**Ceiling-track inspection robot for cable tunnels**

**Who and why**
- Municipal power utilities inspect their cable tunnels on foot. They want a battery robot that patrols unattended on its own ceiling track, and buy by tender against test reports.

**Volume and cost**
- 120 sets a year: robot, dock and one 2 m straight bay of track.
- Works cost: €8,000 per robot and dock. All tooling: €30,000.
- Track is later bought by the kilometre, so it must be cheap per metre.

**Patrol**
- 1 m/s, 10° slopes, bends down to 2 m radius.
- 3 h per charge at 80 W average.
- Finds any place again within 50 mm.

**Sensing**
- Zoom and thermal cameras, 1 kg of equipment each.
- Endless pan at 50°/s; tilt 90° up and down at 40°/s; views repeat within 0.5°.
- Gas and smoke sensing, two-way speech.

**Size and mass**
- Track and robot: 380 mm wide and 500 mm below the hanger rods' lower fixing face, at every camera angle.
- Robot: 550 mm long, 25 kg.

**Environment**
- −20 to 60 °C, dripping water; electrics to IP65 (IEC 60529).
- Large outer covers, if of plastic, to UL 94 V-0.

**Safety**
- An emergency stop halts all motion without software.
- The robot survives running into the track's end at 1 m/s.
- One person can push a dead robot away.

**Service**
- One technician changes the battery or camera head from below within 15 minutes.

**Interfaces**
- M10 hanger rods in pairs, 120 mm apart across the tunnel, every 2 m.
- 48 V DC at the dock.

## Design

## What slope, bend and track end ask for

I size the drive for a 22 kg robot. A 10° slope takes 22 × 9.81 × sin 10° = 37 N. Accelerating at 0.5 m/s² takes 11 N. Rolling drag is an estimate, about 27 N with sprung rollers under the track. That makes 75 N.

At the track's end the robot carries ½ × 22 × 1² = 11 J. Until the buffer is tested, I allow for 700 N there, or about 32 m/s².

## Choosing the track and the drives

| Question | Chosen | Alternative | Why it loses |
|---|---|---|---|
| Track | two 25 × 3 mm tubes at 200 mm centres | one rail with a 60 mm flange | A 50 N side pull at the cameras, 238 mm down, is 12 N m. That is 60 N a side on the tubes but 198 N on the flange, more than the 108 N of half the weight, so only springs under the rail would stop it tipping. |
| Driven wheels | all four, by one motor and belt | one axle | 75 N on half of the 440 N wheel load needs a friction of 0.34; four wheels need 0.17. |
| Pan and tilt | 50:1 worms | 5:1 belts | Two 1 kg payloads 48 mm ahead of the tilt axis pull with 0.94 N m. A belt drive would drop them when the stop button cuts the power. |
| Large covers | vacuum forming | injection moulding | Moulds for covers over 440 mm long would use up the tooling budget. |

Plain tube also keeps the track cheap per metre. With half the robot at mid-span, one tube bends by 108 × 2000³ / (48 × 193,000 × 12,780) = 7 mm. Its stress is 54,000 / 1,022 = 53 MPa, against the 205 MPa at which stainless 304 yields.

Each track tube is screwed at one bracket and slides on a joiner at the next. The 3 mm gap takes the 1.4 mm that a bay grows in 40 K. The brackets reach round the robot and are open below, so the robot's frame passes through between the tubes.

## Keeping grip and staying on the tubes

The wheels run on top of the tubes. Under each wheel a sprung arm presses a roller up: 39 N × 58/40 = 57 N. The four add 228 N of wheel load that doesn't depend on the weight.

The motor's gearbox gives 3.4 N m. On a 30 mm wheel radius, through equal pulleys, that is 113 N, which I rate at 110 N, against the 75 N needed. At 375 rpm the robot runs at 1.18 m/s.

Four guide rollers, 195 mm before and behind the middle, do the steering. In a 2 m bend the tubes shift (195² − 150²) / 4000 = 4 mm at the wheels. The plain tread reaches from 5 mm inside the tube's centre to 8 mm outside it, so it stays in contact. Steel hooks stand 2.5 mm above the tubes and catch the robot if a wheel fails.

The pressure rollers carry no drive torque, so I measure distance at one of them: π × 22 / 64 = 1.1 mm a count. A tag on each bracket corrects the count.

## A wet half and a dry half

A 5 mm aluminium deck divides the robot. Above it, wheels, belt and gearmotor may get wet. Below it, a gasketed shell encloses battery, computer, servo drive, radio and main board. The deck is also the heat sink for computer, drive and radio. Cables pass through it in glands.

The pack holds 25.6 × 12 = 307 Wh, which is 3.8 h at 80 W. A wireless charger at the dock leaves no open contacts in the wet.

## A head that holds without power

Both axes use the same bearing hub, worm bracket, stepper and worm set. The stepper gives 0.15 N m at speed; × 50 × 0.32 efficiency = 2.4 N m. Tilt needs 0.94 N m for the payload, plus seal drag and the pods' own imbalance, about 0.3 N m by estimate. Pan mainly accelerates the head, about 0.2 N m by estimate.

The worm's lead angle is 2.9°, so it holds at rest down to a friction of 0.05. At 2.4 N m the thrust is 2.4 / 0.020 = 120 N. Disc springs preload the worm's bearings with 130 N, so they don't lift at that torque. At the 3 N m peak the thrust is 150 N, and they can. Encoders read the worm wheels directly, which takes the motor and coupling out of the measurement.

The head hangs on two 6805 bearings, 12 mm between centres. With 1 kg more in each pod it weighs 7.1 kg. At the end stop the lower bearing, the more heavily loaded, then takes 7.1 × 32 × 76 / 12 = 1.4 kN. Its static rating is 2.6 to 3.1 kN, depending on the maker.

The pan axis stands 70 mm off the middle of the robot. The head sweeps a radius of 167 mm, so it reaches 237 mm and stays behind the bumper at 240 mm.

## Wires through turning joints

Power, the steppers' switched supply, RS-485 and two Ethernet links go down the neck to a 14-pole spring-contact connector. A slip ring in the hollow pan spindle allows endless turning. Camera leads run through the tilt shaft's 13 mm bore, with slack for 180°.

The stop button feeds the brake and the coils of both drive relays. The controller can switch these off too, but it can't hold them on once the button is pressed.

## Materials and processes at 120 a year

| Pieces | Material | Process and what it asks |
|---|---|---|
| Track tubes | stainless 304 | sawn and drilled stock |
| Track brackets | A356 | investment casting, then drilled |
| Deck | 6061-T6 | laser, then milling and drilling |
| Cheeks, motor plate, worm brackets | 6061-T6 | milling; aligned bores in one set-up |
| Axles, spindle, tilt shaft | stainless 303 | turning, keyseats milled |
| Wheel hubs, tyres | 6061-T6, TPU | turning and broaching; tyre moulded on |
| Guards, battery tray | 5052-H32 | laser; the tray is bent |
| Cowl, shell | ABS V0 | vacuum forming, 3° draft, routed openings |
| End panels | PA12 | powder printing, no tool |
| Head box | 6063-T6 | extrusion, seats milled |
| Pods and lids | 6061-T6 | milling, O-ring grooves in the lids |

I buy the gearmotor, worm sets, bearings, belt, buffers, slip ring, cameras, computer, radio, battery and charger.

## Building it, and reaching it from a ladder

The left cheek and gearmotor go on the deck first, then axles, idlers and belt. The right cheek closes the frame. Wheels, arms and guards follow, then neck, electrics and covers. Battery and head go in last.

The battery leaves through a hatch in the shell's floor with the head in place, turned to look along the track. The head pushes up into the neck and turns 20°. It then hangs on a pin, with its contacts made, while four screws go in. A latching lever under the cowl's left rim releases the brake for pushing.

## Check against the brief

The model doesn't yet include the changes that this list asks for before release: it still has the latching brake lever, end brackets without braces to the ceiling, and the battery pack that charges only in air up to 55 °C.

- **Volume:** to be tested in production. The large tools are the two formers, the brackets' wax die and the head box's extrusion die.
- **Cost and tooling:** not costed; both, and the track's price per metre, must be worked out before release. Formed covers, plain tube and the shared pan and tilt drive serve them.
- **Speed and slope:** motor met by calculation, 1.18 m/s against 1 m/s and 110 N against 75 N, or 82 N at the 25 kg limit. The friction of 0.17 is to be tested on wet tubes; if it isn't there, the pressure springs must be stronger.
- **2 m bends:** tread width suffices; to be tested, as only straight track is designed.
- **3 h at 80 W:** met at 3.8 h on this pack's nominal capacity, open for one that charges warmer; to be tested at −20 °C, where it must still give 240 Wh.
- **Position within 50 mm:** to be tested.
- **Camera payload and motion:** torque met, 2.4 N m against about 1.24 N m. Pan is endless, and the tilt stops lie 3° beyond 90° each way. Speeds are to be tested.
- **Views within 0.5°:** worm backlash is 0.17°; the whole head is to be tested.
- **Gas, smoke, speech:** bought modules behind vents provide gas sensing and speech. Whether smoke passes the gas module's membrane is to be tested; if not, the smoke sensor must sit outside it.
- **Width:** met, 340 mm of 380 mm, over the bracket screws.
- **Height:** met, about 455 mm of 500 mm at the worst camera angle, dock plate included.
- **Length:** met, 489 mm of 550 mm, over the stop button.
- **Robot mass:** 21.5 kg estimated, or 23.5 kg with 1 kg more in each pod, against 25 kg; to be weighed. With its bay, end tubes and dock the bare robot comes to about 37 kg, over my 33 kg budget for the set; what the track can shed has to be worked out.
- **Temperature:** missed in part. The battery charges only in air up to 55 °C; above that a docked robot runs on the charger. Before release, the pack must allow charging 5 K warmer, or more if the docked robot's battery bay, by estimate 5 K over the air, proves hotter; whether such cells still hold the 240 Wh for 3 h is to be settled with their maker. On patrol the bay is by estimate 14 K over the air: 74 °C is within the pack's 80 °C, but computer, drive and radio must be rated for it.
- **IP65:** to be tested.
- **V-0 covers:** cowl, shell and hatch are of V-0 ABS, but the sheet must be listed V-0 at the thinnest wall that forming leaves; to be measured.
- **Emergency stop:** software-free by circuit; to be tested.
- **End impact:** missed until the end brackets are braced. The buffer takes 50 J against 11 J. The sliding joints pass no pull, so the last bracket's two rods take the blow alone; to be tested. They stand in one row across the tunnel, so the blow bends them and could bring down track and robot. Before release, each end bracket needs bracing to the ceiling along the track, worked out for 700 N at the buffer's height, or for the buffer's measured force if that is higher; that costs extra anchors, to be agreed with the buyer.
- **Pushing a dead robot:** missed on steep slopes. A brake release is provided; the force is to be tested. On a 10° slope the 37 N pull beats the 27 N drag, so a robot latched free runs off by itself. Before release, the brake must be made to stay off only while someone on the floor pulls a pole hooked to the robot's end away from the head; the same pole must push the robot, to be tried on a slope.
- **15-minute service:** to be tested. The hatch has twelve screws, four of them over the head when its pods are level, which is slow; if the trial overruns, quarter-turn fasteners must replace them. A belt change needs the bench.
- **Rods and 48 V supply:** met, with M10 rods 120 mm apart every 2 m and a 48 V transmitter, except that the end brackets' braces need anchors besides the rods.

design.py (build123d, millimetres) builds the pieces and their assembly, and ends with product, the parts list, where each made piece names the folder of its shop programs. Part 1 of 4:

FILE: design.py
"""Rail-mounted tunnel inspection robot on a bay of its twin-tube track.

The track runs along y. Heights of the carriage are measured from the tube centres; those of the head from
the point where pan and tilt axes meet, with its x looking forward and its y along the tilt axis.
"""

import functools
import math

from build123d import *


def pair(x, y):
    return [(x, y), (-x, -y)]


def four(x, y, cx=0, cy=0):
    return [(cx + i * x, cy + j * y) for j in (-1, 1) for i in (-1, 1)]


def moved(points, to):
    return [(to[0] + x, to[1] + y) for x, y in points]


def polar(radius, angle):
    return (radius * math.cos(math.radians(angle)), radius * math.sin(math.radians(angle)))


def circle_of(count, across, start=45):
    return [polar(across / 2, start + k * 360 / count) for k in range(count)]


# ---- Standard threads: pitch, clearance hole
PITCH = {2: 0.4, 2.5: 0.45, 3: 0.5, 4: 0.7, 5: 0.8, 6: 1, 8: 1.25, 10: 1.5}
CLEAR = {2: 2.4, 2.5: 2.9, 3: 3.4, 4: 4.5, 5: 5.5, 6: 6.6, 8: 9, 10: 11}
SUNK_HEAD = 2.24  # ISO 10642 head, in diameters
LEAD_IN, EDGE_BREAK = 0.5, 0.4
PRESS = 0.02  # a bearing seat in aluminium is N7: so much under the ring

# ---- The pose as drawn
TRACK_Z, PAN_ANGLE, TILT_ANGLE = 304.6, 150, 23

# ---- Track
GAUGE, TUBE_D, TUBE_WALL = 200, 25, 3
TUBE_X = GAUGE / 2
BAY, DOCK_Y = 2000, 620  # one bay of an endless straight track
BRACKET_YS = (DOCK_Y - BAY, DOCK_Y)
# Each tube is screwed to one bracket; its other end slides on the greased nut of the next. A bay grows 1.4 mm in 40 K, and the gap takes that.
TUBE_GAP, END_TUBE_L, STOP_HOLE = 3, 610, 540  # the gap is set at 20 C
BRACKET_W, BRACKET_TOP, BRACKET_DEPTH, BRACKET_WALL, BRACKET_CORNER = 330, 104, 80, 9, 29
SADDLE, SADDLE_SCREW_Y, HANGER_X = 7, 22, 60
TUBE_NUT_D, TUBE_NUT_L, HANGER_TOP = 18.7, 154, BRACKET_TOP + 97
TUBE_HOLES = (BRACKET_DEPTH / 2 - SADDLE_SCREW_Y, BRACKET_DEPTH / 2 + SADDLE_SCREW_Y)  # from the fixed end, which fills the saddle
JOINT_YS = [y + (BRACKET_DEPTH + TUBE_GAP) / 2 for y in BRACKET_YS]
END_TUBE_YS = [y + s * TUBE_GAP / 2 for y, s in zip(JOINT_YS, (-1, 1))]
STOP_YS = [y + s * STOP_HOLE for y, s in zip(END_TUBE_YS, (-1, 1))]
STOP_T, STOP_EAR, BUFFER_Z, BUFFER_H = 10, 20, -32, 40
BUFFER_D, BUFFER_PITCH, BUFFER_L, BUFFER_FLATS, BUFFER_STROKE, BUFFER_ROD_D, BUFFER_CAP_D = 20, 1.5, 90, 18, 30, 6, 17
DOCK_W, DOCK_L, DOCK_R, DOCK_T, CHARGER, TAG = 150, 330, 12, 3, (100, 80, 13), (50, 7, 3)

# ---- Deck and covers
DECK_W, DECK_L, DECK_R, DECK_T, DECK_TOP = 288, 474, 22, 5, -38
DECK_UNDER = DECK_TOP - DECK_T
COVER_WALL, COVER_DRAFT = 3, 3
COWL_W, COWL_L, COWL_RIM, COWL_TOP, COWL_BEVEL, COWL_R = 284, 462, 18, 84, 23, 16
CHANNEL_TOP, CHANNEL_FOOT, CHANNEL_DEPTH, CHANNEL_SIDE = 80, 58, 3, 9
COWL_FOOT = -36
TONGUE = [(78, COWL_RIM), (46, -16), (46, COWL_FOOT), (26, COWL_FOOT), (26, -24)]
FOAM_T, FOAM_SQUEEZED, SHOULDER_HOLE = 3, 2, 4.5  # gaskets of shell, hatch and modules, set by shoulder screws
SHELL_W, SHELL_L, SHELL_H, SHELL_R, SHELL_EDGE, SHELL_ROOT = 262, 446, 77, 18, 8, 5
SHELL_TOP = DECK_UNDER - FOAM_SQUEEZED
SHELL_UNDER = SHELL_TOP - SHELL_H
SHELL_SCREWS, SHELL_SCREW_HOLE = [p for y in (30, 90, 210) for p in four(138.5, y)] + four(42, 232) + four(110, 232), 5.2
VENT_X, VENT_Y, VENT_COUNT, VENT_PITCH, VENT_W, VENT_L = 76, 66, 10, 8, 4, 56
MODULE_W, MODULE_L, MODULE_H, MODULE_HOLES = 86, 84, 26, four(34, 36) + pair(0, 36)
HATCH_Y, HATCH, HATCH_GAP, HATCH_OPENING = -102, (227, 200, 13.5), 0.5, (204, 176, 6)  # flush in the floor, for battery and fuse
HATCH_HOLES, HATCH_FRAME_T, HATCH_FRAME_LAP = four(108.5, 31) + four(35, 94.5) + four(106, 92), 10, 5
INSERT_D, INSERT_L, INSERT_HOLE = 4, 4, 6  # heat-set, M3
PANEL_W, PANEL_H, PANEL_T, PANEL_R, PANEL_Z = 206, 43, 6.5, 15, -93
PANEL_SCREWS = four(52, 14)
HEADLIGHT_X, HEADLIGHT_W, HEADLIGHT_H, LENS_T = -84, 31, 36, 1.5
BUTTON_X, BUTTON_D = 80, 22
LABEL_W, LABEL_H, LABEL_T = 54, 39, 0.5
SONAR_X, SONAR_Z, SONAR_D = 76, -60, 16
FLAT_SEAL_T, FLAT_SEAL_SQUEEZED = 2, 1.6  # under sensors, buttons and antennas
LAMP_Y, LAMP_Z, LAMP_L, LAMP_H, LAMP_SCREW = -150, -68, 100, 36, 41
BUMPER_W, BUMPER_H, BUMPER_L, BUMPER_END, BUMPER_SCREW_X, BUMPER_SCREW_Y = 48, 12, 30, 240, 14, 217

# ---- Running gear
# The guide rollers steer. In a bend of 2 m radius, the least that it takes, the tubes shift 4 mm at the wheels, 7 at the hooks and 10 midway:
# treads and pressure rollers are plain and that much wider, the flanges stand back, and nothing else lies at the tubes' height outside the cheeks.
WHEELBASE, TREAD_D, FLANGE_D, RIM_D, WHEEL_W, WHEEL_X = 300, 60, 70, 50, 30, 79
TREAD_COVE, ROLLER_COVE, TREAD_FLOAT = 15, 13, 5  # radii of flange and guide roller where they lie round the tube; the flange's set-back
AXLE_Y, AXLE_Z = WHEELBASE / 2, (TUBE_D + TREAD_D) / 2
AXLE_D, WHEEL_KEY_X, WHEEL_KEY_L, WHEEL_BOSS_X, WHEEL_FACE_X = 12, 88, 16, 78, 100
AXLE_END = WHEEL_FACE_X + 0.3  # end play
AXLE_BEARING = (AXLE_D, 28, 8)  # 6001
CHEEK_X, CHEEK_T, CHEEK_L, CHEEK_TOP, CHEEK_NOTCH = 64, 10, 346, 66, (72, 12)
CHEEK_MIDDLE, CHEEK_OUT = CHEEK_X + CHEEK_T / 2, CHEEK_X + CHEEK_T
CHEEK_SCREW_YS, CHEEK_DOWEL_Y = (-135, -45, 45, 135), 160
CHEEK_HEAD_THREAD = 8.2  # its tap drill stops short of the bearing seat
CHEEK_WINDOWS, CHEEK_WINDOW, WINDOW_CORNER = [(-64, 30), (64, 30)], (30, 40), 8
GUARD_T, GUARD_TOP, END_WALL_HOLES = 1.5, 77, four(CHEEK_MIDDLE, 20, 0, 35)
BELT_COVER_L, BELT_COVER_FOOT, BELT_COVER_HOLES = 162, 9, four(42.5, 16, 0, 40)
GUIDE_D, GUIDE_W, GUIDE_Y, POST_D, POST_H, ROLLER_COLLAR = 36, 12, 195, 22, 29, 3
STUD_D, STUD_L, STUD_ECCENTRIC, STUD_SCREW_Z = 8, 11, 1, POST_H - 6
GUIDE_X = TUBE_X - (TUBE_D + GUIDE_D) / 2
PRESSER_D, PRESSER_W, ARM_REACH, ARM_H, ARM_W, PIVOT_D, PIVOT_L, BUSH_D = 22, 14, 40, 16, 15.6, 8, 16, 10
ROLLER_SQUEEZE = 0.2  # of the polyurethane, under its spring
ARM_Y, ARM_Z = AXLE_Y - ARM_REACH, ROLLER_SQUEEZE - (TUBE_D + PRESSER_D) / 2
ARM_X = CHEEK_OUT + (PIVOT_L - ARM_W) / 2
ARM_TOE, ARM_TOE_GAP = 20, 0.7  # off the track the toe meets the deck, and the spring stays in its seats
SPRING_REACH, SPRING_D, SPRING_WIRE, SPRING_COILS, SPRING_FITTED, SPRING_FREE = 58, 10, 1.4, 6, 17, 21.5  # 39 N, which is 57 N at the roller
SPRING_SEAT_D, SPRING_SEAT_DEPTH = 10.5, 1.5
# The far left pressure roller is the measuring wheel: it is sprung and carries no torque, so it doesn't slip with the tyres.
ODOMETER_RING, ODOMETER_FROM, ODOMETER_W, ODOMETER_T, ODOMETER_GAP, ODOMETER_SCREWS = (13, 21, 2), 9.5, 14, 12, 1.5, (14.5, 22.5)
ODOMETER_LEAD_Y, ODOMETER_LEAD_HOLE = 70, 10
HOOK_Y, HOOK_W, HOOK_T, HOOK_Z, HOOK_REACH, HOOK_H, HOOK_SCREW_ZS = 96, 26, 4, 15, 38, 46, (39, 53)
HOOK_BEND, HOOK_CORNER = 4, 4
TIE_L, TIE_T, TIE_Y, TIE_SCREW_Y, TIE_UNIT_HOLES = 100, 3, 120, 40, four(35, 30)
COWL_POST_H = COWL_TOP - COVER_WALL - CHEEK_TOP - TIE_T

# ---- Travel drive
MOTOR_X, MOTOR_Z, MOTOR_PLATE_T, MOTOR_PLATE_W, MOTOR_PLATE_TOP = 30, 47, 10, 110, 78
MOTOR_SHAFT_D, MOTOR_PILOT, MOTOR_HOLES, MOTOR_PLATE_YS = 14, 50, circle_of(4, 70), (-42, 0, 42)  # 60 mm servo gearbox flange
MOTOR_COUNTERBORE = (9.5, 5.5)  # the belt runs past these heads
LEVER_AT, LEVER_L, LEVER_W, LEVER_DROOP, LEVER_SWING, LEVER_STOP_R = (8, -30, -124), 36, 6, 50, 40, 13  # the brake's hand release
RELEASE_SWITCH, RELEASE_SWITCH_AT, RELEASE_PLUNGER_X = (20, 10, 6.4), (15, -12), 20  # beside the lever, from its pivot
BELT_PITCH, BELT_W, BELT_BACK, BELT_TOOTH, PULLEY_TEETH = 5, 15, 1.7, 2.1, 24  # HTD 5M, 750 long
PULLEY_D = PULLEY_TEETH * BELT_PITCH / math.pi - 1.14
PULLEY_X, PULLEY_HUB, PULLEY_L, PULLEY_KEY_X, PULLEY_KEY_L = 36, 8, 26, 47, 20
BELT_X = PULLEY_X + PULLEY_HUB + 1.5
IDLER_D, IDLER_Y, IDLER_Z, IDLER_TRAVEL = 32, 42, 53, 8
IDLER_STUD_L, IDLER_WASHER = 22, (6.6, 22, 2)  # ISO 7094 M6: one bridges the slot on each face of the plate

# ---- Electrics under the deck
BATTERY_W, BATTERY_L, BATTERY_H, BATTERY_Y, PAD_T, PAD_SQUEEZED = 170, 140, 58, -115, 6, 4
TRAY_T, TRAY_L, TRAY_LIP_W, TRAY_LIP_H, TRAY_FLANGE, TRAY_HOLES = 2, 120, 100, 22, 101, four(96, 40)
STRIP_T, STRIP_SQUEEZED, STRIP_Z = 2, 1.4, 14
TRAY_H = BATTERY_H + PAD_SQUEEZED + TRAY_T
BOARD_T, SPACER_H = 1.6, 10
MAIN_BOARD_AT, MAIN_BOARD, MAIN_BOARD_HOLES = (-83, 37), (76, 150), four(33.5, 70.5)
DRIVE_AT, DRIVE_SIZE, DRIVE_HOLES = (88, 0), (64, 62, 28), four(24, 35.5)
RADIO_AT, RADIO_SIZE, RADIO_HOLES = (88, 78), (56, 52, 22), pair(-22, 30.5)
COMPUTER_AT, COMPUTER_SIZE, COMPUTER_HOLES = (0, 150), (150, 62, 48), four(82, 29)
GLANDS = [(x, y) for y in (-24, 0) for x in (-26, -4, 18)]
ANTENNA_Y, ANTENNA_THREAD, ANTENNA_HOLE = 200, 10, 10.5
PLUG_H = 9  # a mated plug over its board
MAIN_PLUGS = {"battery": (-8, -64), "BMS": (-22, -65), "charge": (-12.5, -55.5), "power": (-31, -57),  # these four are reached through the hatch
              "drive": (-28, -44), "brake": (-33, -27.5), "CAN": (-33, -16), "odometer": (-33, -4), "tag reader": (-33, 9),
              "head": (-33, 23), "intercom": (-33, 36), "radio": (-33, 46), "computer": (-33, 58), "far headlight": (-18, 70), "far range right": (-6, 70),
              "far range left": (7, 70), "stop": (19, 70), "near range left": (33, -20), "near range right": (33, -7), "near headlight": (33, 4),
              "left lamp": (33, 13), "right lamp": (33, 22), "gas": (33, 34)}

# ---- Neck and head
PAN_Y, HEAD_Z = 70, -238
NECK_D, NECK_END, NECK_FLANGE_D, NECK_FLANGE_T, NECK_PILOT, NECK_HOLES = 50, -150, 84, 7, 30, circle_of(4, 70)
NECK_L = DECK_UNDER - NECK_END
NECK_BORE, NECK_WAY, NECK_WINDOW_D, NECK_WINDOW_Z, NECK_HOLE_D = 25, 20, 18, -72, 54
PLUG_D, PLUG_L, PLUG_SCREW_Z, PLUG_SCREW_SUNK = 36, 22, 10, 0.7
# The head goes in one way only: up, and a turn to the end of the slot, where it hangs on its pin with the screw holes in line and its contacts made.
BAYONET_ENTRY, BAYONET_TURN, BAYONET_Z, BAYONET_W, BAYONET_PIN, BAYONET_REACH = 90, 20, 16, 5, (4, 12), 24
CONTACT_POLES, CONTACT_CIRCLE, CONTACT_REACH, SOCKET_T, SOCKET_HOLES = 14, 11, 1, 4, [polar(9.5, a) for a in (0, 110, 220)]
CONTACT_BLOCK_Z, CONTACT_BLOCK_H, CONTACT_SCREW_Z = PLUG_L + SOCKET_T + CONTACT_REACH, 16, 10
RING_PLUG = (10, 12)  # diameter and length; it passes the spindle's bore
NECK_GASKET_T, NECK_SOCKET = 2, PLUG_L + 1.4
HEAD_L, HEAD_W, HEAD_R, HEAD_WALL, HEAD_TOP, HEAD_UNDER = 154, 94, 8, 4, 85, -61
TOP_LID_T, BOTTOM_LID_T, LID_LIP, LID_CHAMFER = 8, 7, 1, 1
BOX_TOP, BOX_UNDER = HEAD_TOP - TOP_LID_T, HEAD_UNDER + BOTTOM_LID_T
BOX_SCREWS, BOX_THREAD = four(HEAD_L / 2 - 7, HEAD_W / 2 - 7), 13
CORD_D, GROOVE_W, GROOVE_DEPTH, GROOVE_INSET = 1.5, 2, 1.2, 2
TILT_PAD_W, TILT_PAD_T, TILT_PAD_END, TILT_SKIM = 50, 1, 36, 0.5  # the tilt drive seats on milled faces, inside and out
TILT_SEAT = HEAD_W / 2 - TILT_SKIM
HEAD_BOARD_X, HEAD_BOARD, CARD_SLOT, CARD_RIB = 58, (85, 130), 2, 3
HEAD_PLUGS = {"tilt motor": (-31, -59), "camera": (-10, -59), "thermal": (14, -59), "tilt encoder": (30, -59),  # in two rows just inside the bottom lid
              "pan motor": (-31, -48), "fill lamp": (-19, -48), "slip ring": (4, -48), "pan encoder": (30, -48)}
BREATHER_Z, BREATHER_D, BREATHER_PITCH = -30, 6, 0.75  # evens the pressure in head and pods

# ---- Worm drive, alike for pan and tilt; z runs from the wheel's middle to the hub
SHAFT_D, SHAFT_BORE, COLLAR_D, SHAFT_KEY_W, SHAFT_KEY_L, PAN_KEY_Z, TILT_KEY_Z = 25, 13, 28, 5, 10, 0, 2
HEAD_BEARING = (SHAFT_D, 37, 7)  # 6805
HUB_D, HUB_L, HUB_FLANGE_D, HUB_FLANGE_T, HUB_CIRCLE, HUB_Z = 44, 24, 66, 4, 54, 32
HUB_RECESS_D, SEAL_D, SEAL_T, RING_L = HUB_FLANGE_D + 0.5, 35, 4, 5
BEARING_Z = HUB_Z - 1 - HEAD_BEARING[2]
# A matched set, 50:1. Its lead of 2.9 degrees locks down to a friction of 0.05; its backlash is 0.17 degrees at the wheel,
# which leaves the centres 0.06 mm of room, against the 0.04 that the fits add up to.
MODULE, WORM_WHEEL_TEETH, WORM_PITCH_D, BACKLASH = 0.8, 50, 16, 0.06
WORM_WHEEL_R, WORM_LEAD = MODULE * WORM_WHEEL_TEETH / 2, math.pi * MODULE
WORM_Y = WORM_WHEEL_R + WORM_PITCH_D / 2
WORM_WHEEL_W, WORM_WHEEL_RIM_D, WORM_WHEEL_HUB_D, WORM_WHEEL_HUB_END, WORM_WHEEL_BACK = 8, 42.4, 33, 7, -5
WORM_THREAD_L, WORM_HUB_D, WORM_END, WORM_PIN_X, WORM_PIN = 20, 13, 19, 14.5, (2, 12)
WORM_BEARING, WORM_BEARING_FLANGE, WORM_SEAT_D = (8, 16, 5), (18, 1.1), 15.99  # F688, whose thin ring takes a light press only
DISC_SPRING, DISC_FREE, DISC_FITTED = (8.2, 16, 0.4), 0.9, 0.65  # DIN 2093 C 16; two in series give 130 N, which the worm's thrust of 120 N doesn't lift
PRELOAD_RING, PRELOAD_RECESS = (6.2, 12, 3), (8.1, 1.2)
BASE_TOP, BASE_T = HUB_Z - HEAD_WALL, 8
STEPPER_X, STEPPER_W, STEPPER_L, STEPPER_SHAFT_L, STEPPER_HOLES = 32, 42, 28, 20, four(15.5, 15.5)  # NEMA 17
STEPPER_WALL_T, STEPPER_WALL_END, STEPPER_PILOT, STEPPER_PILOT_DEPTH = 9, -19, 22.04, 5
THRUST_X, THRUST_T, THRUST_YS, THRUST_END = -22, 6, (16, 38), -11
READ_HEAD_HOLES, READ_HEAD_Z, FORK_HOLES = [(-34, -5), (-34, 5)], 4.2, [(27.5, WORM_Y - 8), (27.5, WORM_Y + 8)]
PAN_DRIVE_TURN, SPINDLE_END, SLIP_RING_HOLES, FORK_T, TAB_WASHER_T = 165, -14, circle_of(3, 18, 60), 2, 1.25
TILT_SHAFT_TURN = 60  # its cable slot points so far below the cameras, and never up at the slip ring
HUB_HOLES, PAN_HUB_HOLES = circle_of(4, HUB_CIRCLE), circle_of(4, HUB_CIRCLE, 45 + PAN_DRIVE_TURN)
PAN_DRIVE_Z, TILT_DRIVE_Y = HEAD_TOP - HUB_FLANGE_T - HUB_Z, TILT_SEAT - HUB_Z
SPINDLE_PLUG_Z = NECK_END - HEAD_Z - PAN_DRIVE_Z
TILT_RANGE, PEG_Y, PEG_L, STOP_PIN_R, STOP_PIN_D, STOP_PIN_L, STOP_PLATE_T = 90, 17, 24, 29, 8, 20, 10
SHIM_T = 0.5  # chosen at assembly: one on each wheel's hub centres it on its worm, then the one on the tilt shaft's idle side leaves 0.05 of end play
STOP_PIN_ANGLE = TILT_RANGE + 3 + math.degrees(math.asin((STOP_PIN_D / 2 + 2) / STOP_PIN_R))
STOP_PINS = [polar(STOP_PIN_R, 90 + s * STOP_PIN_ANGLE) for s in (-1, 1)]

# ---- Camera pods; z runs outward from the face beside the head
POD_Y, POD_L, POD_H, POD_W, POD_R, POD_LID_T, POD_CHAMFER = 54, 190, 68, 72, 6, 6, 2.5
POD_DEPTH = POD_W - POD_LID_T
POD_WALL, POD_FRONT, POD_FLOOR, POD_SKIN, POD_CORNER, POD_SEAT, POD_WIRE_HOLE = 4, 8, 10, 3.5, 16, 3, 12
POD_SHAFT_CIRCLE, POD_DOWEL, POD_DOWEL_OUT = 19, (3, 10), 4
POD_SHAFT_HOLES, POD_SCREWS = circle_of(4, POD_SHAFT_CIRCLE), four(POD_L / 2 - 7, POD_H / 2 - 7) + pair(0, POD_H / 2 - 7)
POD_POCKETS, SLED_HOLES, SLED_T = [(48, 56, 36), (-52, 60, 36)], four(58, 25), 2
SLED_HOLE_D = 4.2  # lets each camera be aimed by half a degree either way
CAMERA_HOLES, SERVER_HOLES, SERVER_FRONT = four(18, 12, 48), four(17, 12, -52), -31
CAMERA_BODIES = {"camera": (11, 77), "thermal": (25, 70)}  # rear and front
WINDOW_Z, WINDOW_D, WINDOW_T, APERTURE, WINDOW_SEAT = 34, 40, 3, 33, 4.6
BEZEL_D, BEZEL_T, BEZEL_HOLES, BEZEL_THREAD = 58, 4, circle_of(4, 50), 5
HOOD_FROM, HOOD_TO, HOOD_SLOPE, HOOD_H, HOOD_W, HOOD_Z = 47, 94, 27, 17, 46, 38
VISOR_T, VISOR_FROM, VISOR_L, VISOR_W, VISOR_H = 1.5, POD_L / 2 + 0.5, 8, 68, 11
FILL_LED_PITCH, FILL_OPTIC = 14, (10, 6.5)
HOOD_SCREWS, HOOD_WIRE, HOOD_WIRE_D = [(72, -17), (72, 17)], (74, FILL_LED_PITCH / 2), 5
WHITE_BOARD, GREEN_BOARD, FILL_BOARD = (26, 10), (48, 13), (39, 10.5)

UP = (Align.CENTER, Align.CENTER, Align.MIN)
DOWN = (Align.CENTER, Align.CENTER, Align.MAX)


# ================================================================ Features that recur

def face(origin, normal, across=None):
    """A plane at origin that looks along normal."""
    across = across or ((0, 1, 0) if abs(normal[0]) > 0.9 else (1, 0, 0))
    return Plane(origin=origin, x_dir=across, z_dir=normal)


def level(z, looks=1):
    return Plane(origin=(0, 0, z), x_dir=(looks, 0, 0), z_dir=(0, 0, looks))


def turned(profile, mode=Mode.ADD):
    """Revolves a list of (radius, z) about z."""
    with BuildSketch(Plane.XZ) as section:
        with BuildLine():
            Polyline(*profile, close=True)
        make_face()
    revolve(section.sketch, Axis.Z, mode=mode)


def holes(plane, points, d, depth):
    with Locations(plane), Locations(*points):
        Cylinder(d / 2, depth, align=DOWN, mode=Mode.SUBTRACT)


def seats(plane, points, d, depth):
    """Bores with a lead-in."""
    holes(plane, points, d, depth)
    with Locations(plane), Locations(*points):
        Cone(d / 2, d / 2 + LEAD_IN, LEAD_IN, align=DOWN, mode=Mode.SUBTRACT)


def tap_drill_depth(d, depth):
    return depth + 4 * PITCH[d]


def tapped(plane, points, d, depth):
    """Blind threads, with the tap drill's run-out under them."""
    holes(plane, points, d, depth)
    holes(plane, points, d - PITCH[d], tap_drill_depth(d, depth))


def countersunk(plane, points, d, depth, sunk=0):
    holes(plane, points, CLEAR[d], depth)
    with Locations(plane), Locations(*points):
        Cone(d / 2, SUNK_HEAD * d / 2 + sunk, (SUNK_HEAD - 1) * d / 2 + sunk, align=DOWN, mode=Mode.SUBTRACT)


def slab(plane, w, h, r, depth, mode=Mode.ADD, at=((0, 0),)):
    """A rounded rectangle, extruded from a plane."""
    with BuildSketch(plane) as outline, Locations(*at):
        RectangleRounded(w, h, r) if r else Rectangle(w, h)
    extrude(outline.sketch, depth, mode=mode)


def hexagon(z, flats, height, mode=Mode.ADD):
    with BuildSketch(Plane.XY.offset(z)) as outline:
        RegularPolygon(flats / 2, 6, major_radius=False)
    extrude(outline.sketch, height, mode=mode)


def key_depths(w):
    """DIN 6885: depth in the shaft and in the hub."""
    return {4: (2.5, 1.8), 5: (3, 2.3)}[w]


def keyseat(d, z, w, length):
    with BuildSketch(face((d / 2 - key_depths(w)[0], 0, z), (1, 0, 0), (0, 0, 1))) as seat:
        SlotOverall(length, w)
    extrude(seat.sketch, w, mode=Mode.SUBTRACT)


def keyway(d, w):
    Box(d / 2 + key_depths(w)[1], w, 200, align=(Align.MIN, Align.CENTER, Align.CENTER), mode=Mode.SUBTRACT)


def cord_groove(plane, w, h, r):
    with BuildSketch(plane) as groove:
        for inset, mode in ((GROOVE_INSET - GROOVE_W / 2, Mode.ADD), (GROOVE_INSET + GROOVE_W / 2, Mode.SUBTRACT)):
            RectangleRounded(w - 2 * inset, h - 2 * inset, r - inset, mode=mode)
    extrude(groove.sketch, -GROOVE_DEPTH, mode=Mode.SUBTRACT)


def ring_profile(bore, outside, length, edge=0.3):
    a, b = bore / 2, outside / 2
    return [(a + edge, 0), (b - edge, 0), (b, edge), (b, length - edge), (b - edge, length), (a + edge, length), (a, length - edge), (a, edge)]


def make_ring(bore, outside, length):
    with BuildPart() as ring:
        Cylinder(outside / 2, length, align=UP)
        Cylinder(bore / 2, length, align=UP, mode=Mode.SUBTRACT)
    return ring.part


# ================================================================ Track

TUBES = {"track": (BAY - TUBE_GAP, TUBE_HOLES), "end": (END_TUBE_L, (*TUBE_HOLES, STOP_HOLE))}  # length and screw holes
TUBE_SIDE = Plane.YZ.offset(TUBE_D / 2)


def make_tube(length, screws):
    with BuildPart() as tube:
        with BuildSketch(face((0, 0, 0), (0, 1, 0))):
            Circle(TUBE_D / 2)
            Circle(TUBE_D / 2 - TUBE_WALL, mode=Mode.SUBTRACT)
        extrude(amount=length)
        holes(TUBE_SIDE, [(y, 0) for y in screws], CLEAR[5], TUBE_D / 2)
    return tube.part


def make_track_tube():
    return make_tube(*TUBES["track"])


def make_end_tube():  # gives way to another track tube where the track goes on
    return make_tube(*TUBES["end"])


TUBE_NUT_PROFILE = [(TUBE_NUT_D / 2 - 1, TUBE_NUT_L / 2), (TUBE_NUT_D / 2, TUBE_NUT_L / 2 - 1), (TUBE_NUT_D / 2, 1 - TUBE_NUT_L / 2), (TUBE_NUT_D / 2 - 1, -TUBE_NUT_L / 2)]
TUBE_NUT_SIDE, TUBE_NUT_HOLES = face((TUBE_NUT_D / 2, 0, 0), (1, 0, 0)), [p for y in TUBE_HOLES for p in pair(0, y + TUBE_GAP / 2)]


def make_tube_nut():  # one half takes both saddle screws, the other carries the next tube; at an end stop, a screw in its end is its handle
    with BuildPart() as nut:
        turned([(0, TUBE_NUT_L / 2), *TUBE_NUT_PROFILE, (0, -TUBE_NUT_L / 2)])
        holes(TUBE_NUT_SIDE, TUBE_NUT_HOLES, 5, TUBE_NUT_D)
        tapped(level(TUBE_NUT_L / 2), [(0, 0)], 4, 6)
    return nut.part


def bracket_section():
    side, arm = BRACKET_W / 2, BRACKET_WALL / 2
    inner = BRACKET_CORNER - BRACKET_WALL * (2 - math.sqrt(2))
    saddle = TUBE_X + TUBE_D / 2
    half = [(side - BRACKET_CORNER, BRACKET_TOP), (side, BRACKET_TOP - BRACKET_CORNER), (side, -arm), (saddle + 5, -arm), (saddle, -SADDLE),
            (saddle - 4, -SADDLE), (saddle - 4, SADDLE), (saddle, SADDLE), (saddle + 5, arm), (side - BRACKET_WALL, arm),
            (side - BRACKET_WALL, BRACKET_TOP - BRACKET_WALL - inner), (side - BRACKET_WALL - inner, BRACKET_TOP - BRACKET_WALL)]
    with BuildSketch() as section:
        Polygon(*[(-x, z) for x, z in half], *half[::-1], align=None)
        fillet([v for v in section.vertices() if abs(v.X) > saddle + 6], 1.5)
        with Locations(*pair(TUBE_X, 0)):
            Circle(TUBE_D / 2, mode=Mode.SUBTRACT)
    return section.sketch


def make_track_bracket():
    with BuildPart() as bracket:
        extrude(Plane.XZ * bracket_section(), BRACKET_DEPTH / 2, both=True)
        for s in (-1, 1):
            holes(face((s * BRACKET_W / 2, 0, 0), (s, 0, 0)), pair(SADDLE_SCREW_Y, 0), CLEAR[5], BRACKET_W / 2 - TUBE_X)
        countersunk(level(BRACKET_TOP - BRACKET_WALL, -1), pair(HANGER_X, 0), 10, BRACKET_WALL)
    return bracket.part


def make_end_stop():
    end = TUBE_X + STOP_EAR
    with BuildPart() as stop:
        with BuildSketch() as outline:
            Polygon((-end, STOP_EAR), (-end, -STOP_EAR), (-30, BUFFER_Z - 18), (30, BUFFER_Z - 18), (end, -STOP_EAR), (end, STOP_EAR), align=None)
            fillet(outline.vertices(), 10)
            with Locations(*pair(TUBE_X, 0)):
                Circle(TUBE_D / 2 + 0.25, mode=Mode.SUBTRACT)
        extrude(amount=STOP_T)
        holes(level(STOP_T), [(0, BUFFER_Z)], BUFFER_D, STOP_T)
        for s in (-1, 1):
            holes(face((s * end, 0, STOP_T / 2), (s, 0, 0)), [(0, 0)], CLEAR[5], STOP_EAR)
    return stop.part


def make_dock_plate():  # lies on a bracket, with the charger over the robot's receiver and the tag over its reader
    with BuildPart() as plate:
        slab(Plane.XY, DOCK_W, DOCK_L, DOCK_R, DOCK_T)
        chamfer(plate.edges().filter_by(Plane.XY), EDGE_BREAK)
        holes(level(DOCK_T), pair(HANGER_X, 0), CLEAR[10], DOCK_T)
        holes(level(DOCK_T), moved(TIE_UNIT_HOLES, (0, TIE_Y)), CLEAR[3], DOCK_T)
    return plate.part


# ================================================================ Carriage frame and running gear

CHEEK_SCREWS = [(s * CHEEK_MIDDLE, y) for s in (-1, 1) for y in CHEEK_SCREW_YS]
MOTOR_PLATE_SCREWS = [(MOTOR_X + MOTOR_PLATE_T / 2, y) for y in MOTOR_PLATE_YS]
BUMPER_SCREWS = four(BUMPER_SCREW_X, BUMPER_SCREW_Y)
POST_SCREWS = four(GUIDE_X, GUIDE_Y + STUD_ECCENTRIC)
SPRING_SEATS = four(ARM_X + ARM_W / 2, ARM_Y + SPRING_REACH)
CHEEK_DOWELS = four(CHEEK_MIDDLE, CHEEK_DOWEL_Y)
DECK_THREADS = {
    3: SHELL_SCREWS + moved(MAIN_BOARD_HOLES, MAIN_BOARD_AT) + moved(DRIVE_HOLES, DRIVE_AT) + moved(RADIO_HOLES, RADIO_AT),
    4: moved(TRAY_HOLES, (0, BATTERY_Y)) + moved(COMPUTER_HOLES, COMPUTER_AT),
    5: moved(NECK_HOLES, (0, PAN_Y)),
    12: GLANDS,
}
DECK_SUNK = CHEEK_SCREWS + MOTOR_PLATE_SCREWS + BUMPER_SCREWS + POST_SCREWS


def make_deck():
    with BuildPart() as deck:
        slab(Plane.XY, DECK_W, DECK_L, DECK_R, DECK_T)
        chamfer(deck.edges().filter_by(Plane.XY), EDGE_BREAK)
        for d, points in DECK_THREADS.items():
            holes(level(DECK_T), points, d, DECK_T)
        countersunk(level(0, -1), [(-x, y) for x, y in DECK_SUNK], 5, DECK_T)
        holes(level(DECK_T), CHEEK_DOWELS, 6, DECK_T)
        holes(level(DECK_T), SPRING_SEATS, SPRING_SEAT_D, SPRING_SEAT_DEPTH)
        holes(level(DECK_T), [(0, PAN_Y)], NECK_PILOT + 0.3, DECK_T)
        holes(level(DECK_T), pair(0, ANTENNA_Y), ANTENNA_HOLE, DECK_T)
    return deck.part


CHEEK_AXLES, CHEEK_PIVOTS, AXLE_HOLE = [(s * AXLE_Y, AXLE_Z) for s in (-1, 1)], [(s * ARM_Y, ARM_Z) for s in (-1, 1)], 24
CHEEK_HOOK_HOLES = [(s * HOOK_Y, z) for s in (-1, 1) for z in HOOK_SCREW_ZS]
CHEEK_FOOT, CHEEK_HEAD = face((0, DECK_TOP, CHEEK_T / 2), (0, -1, 0)), face((0, CHEEK_TOP, CHEEK_T / 2), (0, 1, 0))
CHEEK_FOOT_HOLES, CHEEK_HEAD_HOLES = [(y, 0) for y in CHEEK_SCREW_YS], [(s * TIE_Y + t * TIE_SCREW_Y, 0) for s in (-1, 1) for t in (-1, 1)]
CHEEK_ENDS, CHEEK_END_HOLES = [face((s * CHEEK_L / 2, 0, CHEEK_T / 2), (s, 0, 0)) for s in (-1, 1)], [(z, 0) for x, z in END_WALL_HOLES if x > 0]


def make_cheek():  # x along the track, y up, z from the inner face
    _, seat, width = AXLE_BEARING
    with BuildPart() as cheek:
        with BuildSketch() as outline:
            with Locations((0, DECK_TOP)):
                Rectangle(CHEEK_L, CHEEK_TOP - DECK_TOP, align=(Align.CENTER, Align.MIN))
            with Locations((0, CHEEK_NOTCH[1])):
                Rectangle(CHEEK_NOTCH[0], CHEEK_TOP, align=(Align.CENTER, Align.MIN), mode=Mode.SUBTRACT)
            fillet(outline.vertices().filter_by(lambda v: v.Y > DECK_TOP), 6.5)
            with Locations(*CHEEK_WINDOWS):
                RectangleRounded(*CHEEK_WINDOW, WINDOW_CORNER, mode=Mode.SUBTRACT)
        extrude(amount=CHEEK_T)
        top = level(CHEEK_T)
        seats(top, CHEEK_AXLES, seat - PRESS, width)
        holes(top, CHEEK_AXLES, AXLE_HOLE, CHEEK_T)
        for side, x in ((top, -ODOMETER_LEAD_Y), (level(0, -1), ODOMETER_LEAD_Y)):
            seats(side, [(x, ARM_Z)], ODOMETER_LEAD_HOLE, CHEEK_T)
        holes(top, CHEEK_PIVOTS, 6, CHEEK_T)
        holes(top, CHEEK_HOOK_HOLES, 5, CHEEK_T)
        tapped(CHEEK_FOOT, CHEEK_FOOT_HOLES, 5, 13)
        holes(CHEEK_FOOT, pair(CHEEK_DOWEL_Y, 0), 6, 10)
        tapped(CHEEK_HEAD, CHEEK_HEAD_HOLES, 4, CHEEK_HEAD_THREAD)
        holes(top, BELT_COVER_HOLES, 3, CHEEK_T)
        for end in CHEEK_ENDS:
            tapped(end, CHEEK_END_HOLES, 3, 6)
    return cheek.part


def guard(screws, *fields):
    """Keeps fingers from the belt. A field is a width, a foot and a top; y is the height over the tubes."""
    with BuildPart() as sheet:
        for width, foot, top in fields:
            slab(Plane.XY, width, top - foot, 3, GUARD_T, at=[(0, (top + foot) / 2)])
        holes(level(GUARD_T), screws, CLEAR[3], GUARD_T)
    return sheet.part


def make_end_wall():
    return guard(END_WALL_HOLES, (2 * CHEEK_OUT, DECK_TOP + 2, GUARD_TOP))


def make_belt_cover():  # it rises between the tie plates
    return guard(BELT_COVER_HOLES, (BELT_COVER_L, BELT_COVER_FOOT, CHEEK_TOP - 1), (2 * TIE_Y - TIE_L - 2, BELT_COVER_FOOT, GUARD_TOP))


MOTOR_PLATE_WINDOW, IDLER_SLOTS = (0, -3, 80, 26), [(s * IDLER_Y, IDLER_Z) for s in (-1, 1)]
MOTOR_PLATE_FOOT = face((0, DECK_TOP, MOTOR_PLATE_T / 2), (0, -1, 0))


def make_motor_plate():  # x along the track, y up, z toward the belt
    with BuildPart() as plate:
        with BuildSketch() as outline:
            with Locations((0, DECK_TOP)):
                Rectangle(MOTOR_PLATE_W, MOTOR_PLATE_TOP - DECK_TOP, align=(Align.CENTER, Align.MIN))
            fillet(outline.vertices().group_by(Axis.Y)[-1], 12)
            with Locations(MOTOR_PLATE_WINDOW[:2]):
                RectangleRounded(*MOTOR_PLATE_WINDOW[2:], WINDOW_CORNER, mode=Mode.SUBTRACT)
            with Locations(*IDLER_SLOTS):
                SlotCenterToCenter(IDLER_TRAVEL, CLEAR[6], rotation=90, mode=Mode.SUBTRACT)
        extrude(amount=MOTOR_PLATE_T)
        seats(level(0, -1), [(0, MOTOR_Z)], MOTOR_PILOT, MOTOR_PLATE_T)
        holes(level(MOTOR_PLATE_T), moved(MOTOR_HOLES, (0, MOTOR_Z)), CLEAR[5], MOTOR_PLATE_T)
        holes(level(MOTOR_PLATE_T), moved(MOTOR_HOLES, (0, MOTOR_Z)), *MOTOR_COUNTERBORE)
        tapped(MOTOR_PLATE_FOOT, [(y, 0) for y in MOTOR_PLATE_YS], 5, 13)
    return plate.part


AXLE_PROFILE = [(AXLE_D / 2 - LEAD_IN, AXLE_END), (AXLE_D / 2, AXLE_END - LEAD_IN)]


def make_axle():  # ground, without a shoulder: it slides aside in its bearings to let the belt out
    with BuildPart() as axle:
        turned([(0, AXLE_END), *AXLE_PROFILE, *[(r, -z) for r, z in AXLE_PROFILE[::-1]], (0, -AXLE_END)])
        for s in (-1, 1):
            tapped(level(s * AXLE_END, s), [(0, 0)], 5, 12)
            keyseat(AXLE_D, s * WHEEL_KEY_X, 4, WHEEL_KEY_L)
        keyseat(AXLE_D, PULLEY_KEY_X, 4, PULLEY_KEY_L)
    return axle.part


def make_spacer(bore, outside, length):
    with BuildPart() as spacer:
        turned(ring_profile(bore, outside, length))
    return spacer.part


SPACERS = {  # bore, outside, length
    "axle": (AXLE_D + 0.2, 16, WHEEL_BOSS_X - CHEEK_OUT),
    "inner": (SHAFT_D + 0.2, COLLAR_D, RING_L),
    "outer": (34, HEAD_BEARING[1] - 0.2, RING_L),
    "pan": (SHAFT_D + 0.2, COLLAR_D, RING_L - SHIM_T),
    "tilt": (SHAFT_D + 0.2, COLLAR_D, BEARING_Z - WORM_WHEEL_HUB_END - SHIM_T),
}


def make_axle_spacer():
    return make_spacer(*SPACERS["axle"])


WHEEL_BOSS, WHEEL_FACE = WHEEL_BOSS_X - WHEEL_X, WHEEL_FACE_X - WHEEL_X
WHEEL_OUTSIDE = [(RIM_D / 2 - LEAD_IN, WHEEL_W), (RIM_D / 2, WHEEL_W - LEAD_IN), (RIM_D / 2, LEAD_IN), (RIM_D / 2 - LEAD_IN, 0),
                 (12, 0), (12, WHEEL_BOSS + LEAD_IN), (12 - LEAD_IN, WHEEL_BOSS)]
WHEEL_INSIDE = [(20 + LEAD_IN, WHEEL_W), (20, WHEEL_W - LEAD_IN), (20, WHEEL_FACE), (AXLE_D / 2, WHEEL_FACE),
                (AXLE_D / 2, WHEEL_BOSS + LEAD_IN), (AXLE_D / 2 + LEAD_IN, WHEEL_BOSS)]


def make_wheel_hub():  # its rim is knurled for the tyre
    with BuildPart() as hub:
        turned(WHEEL_OUTSIDE + WHEEL_INSIDE[::-1])
        keyway(AXLE_D, 4)
    return hub.part


def make_tyre():
    """Flanged on the inner side only, so that the bracket saddles pass."""
    cove, crown = TREAD_COVE, TUBE_X - TREAD_FLOAT - WHEEL_X
    lip = crown - math.sqrt(cove ** 2 - (cove - (FLANGE_D - TREAD_D) / 2) ** 2)
    with BuildPart() as tyre:
        with BuildSketch(Plane.XZ) as section:
            with BuildLine():
                Polyline((TREAD_D / 2, crown), (TREAD_D / 2, WHEEL_W), (RIM_D / 2, WHEEL_W), (RIM_D / 2, 0), (FLANGE_D / 2, 0), (FLANGE_D / 2, lip))
                RadiusArc((FLANGE_D / 2, lip), (TREAD_D / 2, crown), cove)
            make_face()
            fillet(section.vertices().filter_by(lambda v: v.X > RIM_D / 2 and v.Y in (WHEEL_W,) or v.X == FLANGE_D / 2 and v.Y > 0), 1)
        revolve(axis=Axis.Z)
    return tyre.part


ARM_SPRING_SEAT = face((SPRING_REACH, -ARM_H / 2, ARM_W / 2), (0, -1, 0))
ARM_POCKET = DECK_TOP - SPRING_SEAT_DEPTH + SPRING_FITTED - (ARM_Z - ARM_H / 2)


def make_pressure_arm():  # x toward the roller, y up, z along the pivot; the roller goes on either side
    nose, tail, top, toe = SPRING_REACH + ARM_H / 2, -ARM_TOE - 3, ARM_H / 2, DECK_TOP + ARM_TOE_GAP - ARM_Z
    with BuildPart() as arm:
        with BuildSketch() as outline:
            Polygon((nose, -top), (nose, top), (-top, top), (tail, -3), (tail, toe), (tail + 8, toe), (-top, -top), align=None)
            fillet(outline.vertices().sort_by_distance((-top, -top))[1:], 3)
            fillet(outline.vertices().sort_by_distance((-top, -top))[0], 6)
        extrude(amount=ARM_W)
        for side in (level(ARM_W), level(0, -1)):
            seats(side, [(0, 0)], BUSH_D, ARM_W)
        holes(level(ARM_W), [(ARM_REACH, 0)], 6, ARM_W)
        holes(ARM_SPRING_SEAT, [(0, 0)], SPRING_SEAT_D, ARM_POCKET)
        tapped(level(0, -1), [(-x, 0) for x in ODOMETER_SCREWS], 3, 9)
    return arm.part


def make_pressure_spring():
    return make_ring(SPRING_D - 2 * SPRING_WIRE, SPRING_D, SPRING_FITTED)


POST_PROFILE = [(POST_D / 2 - LEAD_IN, POST_H), (POST_D / 2, POST_H - LEAD_IN), (POST_D / 2, LEAD_IN), (POST_D / 2 - LEAD_IN, 0)]
STUD_SCREW_FACE = face((POST_D / 2, 0, STUD_SCREW_Z), (1, 0, 0))


def make_roller_post():
    """Holds the guide roller's eccentric stud. Stud and set screw are reached from the robot's end, on the track and with the covers on."""
    with BuildPart() as post:
        turned([(0, POST_H), *POST_PROFILE, (0, 0)])
        seats(level(POST_H), [(0, 0)], STUD_D, STUD_L + 1.5)
        tapped(level(0, -1), [(0, 0)], 5, 8)
        holes(STUD_SCREW_FACE, [(0, 0)], 5, POST_D / 2)
    return post.part


def make_catch_hook():  # z from the cheek's face, y up from the hook's underside
    with BuildPart() as hook:
        with BuildSketch(Plane.YZ) as section:
            Polygon((0, 0), (HOOK_H, 0), (HOOK_H, HOOK_T), (HOOK_T, HOOK_T), (HOOK_T, HOOK_REACH), (0, HOOK_REACH), align=None)
            fillet(section.vertices().sort_by_distance((0, 0))[0], HOOK_BEND + HOOK_T)
            fillet(section.vertices().sort_by_distance((HOOK_T, HOOK_T))[0], HOOK_BEND)
        extrude(amount=HOOK_W / 2, both=True)
        fillet(hook.edges().filter_by(Axis.Z).group_by(Axis.Y)[-1] + hook.edges().filter_by(Axis.Y).group_by(Axis.Z)[-1], HOOK_CORNER)
        holes(level(HOOK_T), [(0, z - HOOK_Z) for z in HOOK_SCREW_ZS], CLEAR[5], HOOK_T)
    return hook.part


def make_tie_plate():
    with BuildPart() as plate:
        slab(Plane.XY, 2 * CHEEK_OUT + 4, TIE_L, 5, TIE_T)
        slab(Plane.XY, 54, 64, 8, TIE_T, Mode.SUBTRACT)
        holes(level(TIE_T), four(CHEEK_MIDDLE, TIE_SCREW_Y), CLEAR[4], TIE_T)
        holes(level(TIE_T), TIE_UNIT_HOLES, CLEAR[3], TIE_T)
    return plate.part


def make_bumper():  # y outward from its screws
    with BuildPart() as bumper:
        slab(Plane.XY, BUMPER_W, BUMPER_L, 4, BUMPER_H, at=[(0, BUMPER_END - BUMPER_SCREW_Y - BUMPER_L / 2)])
        holes(level(BUMPER_H), pair(BUMPER_SCREW_X, 0), 5, BUMPER_H)
    return bumper.part


# ================================================================ Covers

LEAN = math.tan(math.radians(COVER_DRAFT))
COWL_SCREWS = four(CHEEK_MIDDLE, TIE_Y + TIE_SCREW_Y)


@functools.cache
def cowl_form(inset):
    """The cowl before trimming, as a solid: its outside, or with inset its inside."""
    side = lambda half, z: half - (z - COWL_RIM) * LEAN
    shoulder, below = COWL_TOP - COWL_BEVEL, COWL_FOOT - 10
    across = [(side(COWL_W / 2, below), below), (side(COWL_W / 2, shoulder), shoulder), (side(COWL_W / 2, shoulder) - COWL_BEVEL, COWL_TOP)]
    along = [(side(COWL_L / 2, below), below), (side(COWL_L / 2, COWL_TOP + 10), COWL_TOP + 10)]
    with BuildPart() as form:
        for plane, half, mode in ((Plane.XZ, across, Mode.ADD), (Plane.YZ, along, Mode.INTERSECT)):
            with BuildSketch(plane):
                Polygon(*half, *[(-u, z) for u, z in half[::-1]], align=None)
                if inset:
                    offset(amount=-inset, kind=Kind.INTERSECTION)
            extrude(amount=COWL_L, both=True, mode=mode)
        for s in (-1, 1):  # a shallow channel down each end
            for z, width in ((below, CHANNEL_FOOT), (COWL_TOP + 10, CHANNEL_TOP)):
                y = side(COWL_L / 2, z) - inset - CHANNEL_DEPTH
                half = [(width / 2, s * y), (width / 2 + 2 * CHANNEL_SIDE, s * (y + 2 * CHANNEL_DEPTH))]
                with BuildSketch(Plane.XY.offset(z)):
                    Polygon(*half, *[(-u, v) for u, v in half[::-1]], align=None)
            loft(ruled=True, mode=Mode.SUBTRACT)
        fillet(form.edges().filter_by(lambda e: e.center().Z > shoulder or e.center().Z > COWL_FOOT and abs(e.center().X) > CHANNEL_TOP), COWL_R - inset)
    return form.part


def make_cowl():
    with BuildPart() as cowl:
        add(cowl_form(0))
        add(cowl_form(COVER_WALL), mode=Mode.SUBTRACT)
        with BuildSketch(Plane.XZ):  # trimmed to its rim, but for a tongue at each end
            Polygon((-COWL_W, -COWL_TOP), (COWL_W, -COWL_TOP), (COWL_W, COWL_RIM), *TONGUE, *[(-x, z) for x, z in TONGUE[::-1]], (-COWL_W, COWL_RIM), align=None)
        extrude(amount=COWL_L, both=True, mode=Mode.SUBTRACT)
        holes(level(COWL_TOP), COWL_SCREWS, CLEAR[5], COVER_WALL)  # wide, so that the plastic can grow
    return cowl.part

def shell_wall(looks, along, z):
    """The shell's outer face that looks along +-x or +-y, at a place along it and a height; its y points up."""
    out = (SHELL_W if looks[0] else SHELL_L) / 2 - (SHELL_TOP - z) * LEAN
    across = Vector(-looks[1], looks[0], 0)
    return face(Vector(*looks, 0) * out + across * along + Vector(0, 0, z), (*looks, -LEAN), across)


ENDS = ((0, -1), (0, 1))
PANEL_FACES = [shell_wall(looks, 0, PANEL_Z) for looks in ENDS]
SONAR_FACES = [shell_wall(looks, s * SONAR_X, SONAR_Z) for looks in ENDS for s in (-1, 1)]
LAMP_FACES = [shell_wall((s, 0), s * LAMP_Y, LAMP_Z) for s in (-1, 1)]
LAMP_WIRE, HEADLIGHT_WIRE, WIRE_HOLE = (0, 0), (HEADLIGHT_X, 0), 6
SHELL_WALL_HOLES = (  # face, points, diameter
    [(f, [(0, 0)], SONAR_D + 0.5) for f in SONAR_FACES]
    + [(f, points, d) for f in PANEL_FACES for points, d in ((PANEL_SCREWS, CLEAR[2.5]), ([(BUTTON_X, 0)], BUTTON_D + 0.5), ([HEADLIGHT_WIRE], WIRE_HOLE))]
    + [(f, points, d) for f in LAMP_FACES for points, d in ((pair(LAMP_SCREW, 0), CLEAR[3]), ([LAMP_WIRE], WIRE_HOLE))])
VENTS = [(s * VENT_X + (k - (VENT_COUNT - 1) / 2) * VENT_PITCH, VENT_Y) for s in (-1, 1) for k in range(VENT_COUNT)]
MODULE_SCREWS = [p for s in (-1, 1) for p in moved(MODULE_HOLES, (s * VENT_X, VENT_Y))]
HATCH_SCREWS = moved(HATCH_HOLES, (0, HATCH_Y))


def wider(outline, by):
    """Width, length and corner radius, with a margin all round."""
    return outline[0] + 2 * by, outline[1] + 2 * by, outline[2] + by


HATCH_CUT = wider(HATCH, HATCH_GAP)
HATCH_FRAME = wider(HATCH_CUT, HATCH_FRAME_LAP)


@functools.cache
def shell_form(inset):
    """The shell's tub as a solid: its outside, or with inset its inside."""
    with BuildPart() as form:
        with BuildSketch(level(SHELL_TOP, -1)):
            RectangleRounded(SHELL_W - 2 * inset, SHELL_L - 2 * inset, SHELL_R - inset)
        extrude(amount=SHELL_H - inset, taper=COVER_DRAFT)
        fillet(form.edges().group_by(Axis.Z)[0], SHELL_EDGE - inset)
    return form.part


def make_shell():
    with BuildPart() as shell:
        add(shell_form(0))
        slab(level(SHELL_TOP, -1), DECK_W, DECK_L, DECK_R, COVER_WALL)
        add(shell_form(COVER_WALL), mode=Mode.SUBTRACT)
        for z, radius in ((SHELL_TOP - COVER_WALL, SHELL_ROOT - COVER_WALL), (SHELL_TOP, SHELL_ROOT)):
            fillet(shell.faces().filter_by(Plane.XY).filter_by_position(Axis.Z, z - 0.1, z + 0.1)[0].inner_wires()[0].edges(), radius)
        with BuildSketch(level(SHELL_UNDER)), Locations(*VENTS):
            SlotOverall(VENT_L, VENT_W, rotation=90)
        extrude(amount=COVER_WALL, mode=Mode.SUBTRACT)
        floor = level(SHELL_UNDER + COVER_WALL)
        holes(floor, [(0, PAN_Y)], NECK_HOLE_D, COVER_WALL)
        holes(floor, MODULE_SCREWS, SHOULDER_HOLE, COVER_WALL)
        slab(floor, *HATCH_CUT, -COVER_WALL, Mode.SUBTRACT, [(0, HATCH_Y)])
        holes(level(SHELL_TOP), SHELL_SCREWS, SHELL_SCREW_HOLE, COVER_WALL)  # wide, so that the plastic can grow
        for wall, points, d in SHELL_WALL_HOLES:
            holes(wall.offset(0.5), points, d, COVER_WALL + 1)
    return shell.part


def make_shell_gasket():
    with BuildPart() as gasket:
        slab(Plane.XY, DECK_W - 1, DECK_L - 1, DECK_R, FOAM_T)
        slab(Plane.XY, SHELL_W, SHELL_L, SHELL_R, FOAM_T, Mode.SUBTRACT)
        holes(level(FOAM_T), SHELL_SCREWS, 4, FOAM_T)
    return gasket.part


def make_module_gasket():  # round the vents
    with BuildPart() as gasket:
        slab(Plane.XY, MODULE_W, MODULE_L, 8, FOAM_T)
        slab(Plane.XY, VENT_COUNT * VENT_PITCH - 1, VENT_L + 4, 2, FOAM_T, Mode.SUBTRACT)
        holes(level(FOAM_T), MODULE_HOLES, 4, FOAM_T)
    return gasket.part


def make_hatch():
    with BuildPart() as hatch:
        slab(Plane.XY, *HATCH, COVER_WALL)
        holes(level(COVER_WALL), HATCH_HOLES, SHOULDER_HOLE, COVER_WALL)
    return hatch.part


def make_hatch_frame():  # cemented to the inside of the floor; its rebate holds the gasket
    with BuildPart() as frame:
        slab(Plane.XY, *HATCH_FRAME, HATCH_FRAME_T)
        slab(Plane.XY, *HATCH_OPENING, HATCH_FRAME_T, Mode.SUBTRACT)
        slab(Plane.XY, *HATCH_CUT, FOAM_SQUEEZED, Mode.SUBTRACT)
        holes(level(FOAM_SQUEEZED, -1), HATCH_HOLES, INSERT_D, INSERT_HOLE)
    return frame.part


def make_hatch_gasket():
    with BuildPart() as gasket:
        slab(Plane.XY, *HATCH, FOAM_T)
        slab(Plane.XY, *HATCH_OPENING, FOAM_T, Mode.SUBTRACT)
        holes(level(FOAM_T), HATCH_HOLES, 4, FOAM_T)
    return gasket.part


def make_neck_seal():
    return make_ring(NECK_D - 1.4, NECK_D + 14, 2)


def headlight_outline(inset):
    with BuildSketch() as outline:
        Rectangle(HEADLIGHT_W - 2 * inset, HEADLIGHT_H - 2 * inset)
        fillet(outline.vertices().group_by(Axis.X)[0], 12 - inset)
        fillet(outline.vertices().group_by(Axis.X)[-1], 1)
    return outline.sketch


def make_end_panel():
    with BuildPart() as panel:
        slab(Plane.XY, PANEL_W, PANEL_H, PANEL_R, PANEL_T)
        fillet(panel.edges().group_by(Axis.Z)[-1], 1.5)
        front = Plane(origin=(HEADLIGHT_X, 0, PANEL_T))
        extrude(front * headlight_outline(0), -LENS_T, mode=Mode.SUBTRACT)
        extrude(front * headlight_outline(2.5), 1.2 - PANEL_T, mode=Mode.SUBTRACT)
        holes(level(PANEL_T), [HEADLIGHT_WIRE], WIRE_HOLE, PANEL_T)
        holes(level(PANEL_T), [(BUTTON_X, 0)], BUTTON_D + 0.5, PANEL_T)
        holes(level(0, -1), PANEL_SCREWS, 1.7, 5.6)
    return panel.part


def make_headlight_lens():  # of a weak lamp that marks the robot's end; the fill lamp lights the tunnel
    with BuildPart() as lens:
        extrude(headlight_outline(0.2), LENS_T)
    return lens.part


def make_label():
    with BuildPart() as label:
        slab(Plane.XY, LABEL_W, LABEL_H, 1.5, LABEL_T)
    return label.part


def make_lamp_lens():
    with BuildPart() as lens:
        for length, radius, mode in ((LAMP_L, LAMP_H / 2, Mode.ADD), (2 * LAMP_SCREW - 10, LAMP_H / 2 - 2, Mode.SUBTRACT)):
            with BuildSketch():
                Ellipse(length / 2, radius)
                split(bisect_by=Plane.XZ, keep=Keep.BOTTOM)
            revolve(axis=Axis.X, revolution_arc=180, mode=mode)
        holes(level(0, -1), pair(LAMP_SCREW, 0), 2.3, 7.2)
    return lens.part


TRAY_SIDE, TRAY_END = BATTERY_W / 2 + STRIP_SQUEEZED + TRAY_T, BATTERY_L / 2 + STRIP_SQUEEZED + TRAY_T


def make_battery_tray():
    t, side, end = TRAY_T, TRAY_SIDE, TRAY_END
    hat = [(side, 0), (side, TRAY_H - t), (TRAY_FLANGE, TRAY_H - t), (TRAY_FLANGE, TRAY_H), (side - t, TRAY_H), (side - t, t)]
    lips = [(end, 0), (end, TRAY_LIP_H), (end - t, TRAY_LIP_H), (end - t, t)]
    with BuildPart() as tray:
        for plane, half, width, radii in ((Plane.XZ, hat, TRAY_L, {0: 2 * t, 1: t, 4: 2 * t, 5: t}), (Plane.YZ, lips, TRAY_LIP_W, {0: 2 * t, 3: t})):
            with BuildSketch(plane) as section:
                Polygon(*half, *[(-u, z) for u, z in half[::-1]], align=None)
                for k, radius in radii.items():
                    fillet([section.vertices().sort_by_distance((s * half[k][0], half[k][1]))[0] for s in (-1, 1)], radius)
            extrude(amount=width / 2, both=True)
        holes(level(TRAY_H), TRAY_HOLES, CLEAR[4], t)
    return tray.part


def make_battery_pad():
    with BuildPart() as pad:
        slab(Plane.XY, BATTERY_W - 60, BATTERY_L - 20, 8, PAD_T)
    return pad.part


def make_battery_strip():  # takes up the play round the pack
    with BuildPart() as strip:
        slab(Plane.XY, TRAY_LIP_W - 10, 14, 3, STRIP_T)
    return strip.part


# ================================================================ Neck and head

NECK_OUTSIDE = [(NECK_D / 2 - 1, 0), (NECK_D / 2, 1), (NECK_D / 2, NECK_L - NECK_FLANGE_T), (NECK_FLANGE_D / 2 - LEAD_IN, NECK_L - NECK_FLANGE_T),
                (NECK_FLANGE_D / 2, NECK_L - NECK_FLANGE_T + LEAD_IN), (NECK_FLANGE_D / 2, NECK_L - LEAD_IN), (NECK_FLANGE_D / 2 - LEAD_IN, NECK_L),
                (NECK_PILOT / 2, NECK_L), (NECK_PILOT / 2, NECK_L + DECK_T - 1), (NECK_PILOT / 2 - 1, NECK_L + DECK_T)]
NECK_SHOULDER = CONTACT_BLOCK_Z + CONTACT_BLOCK_H
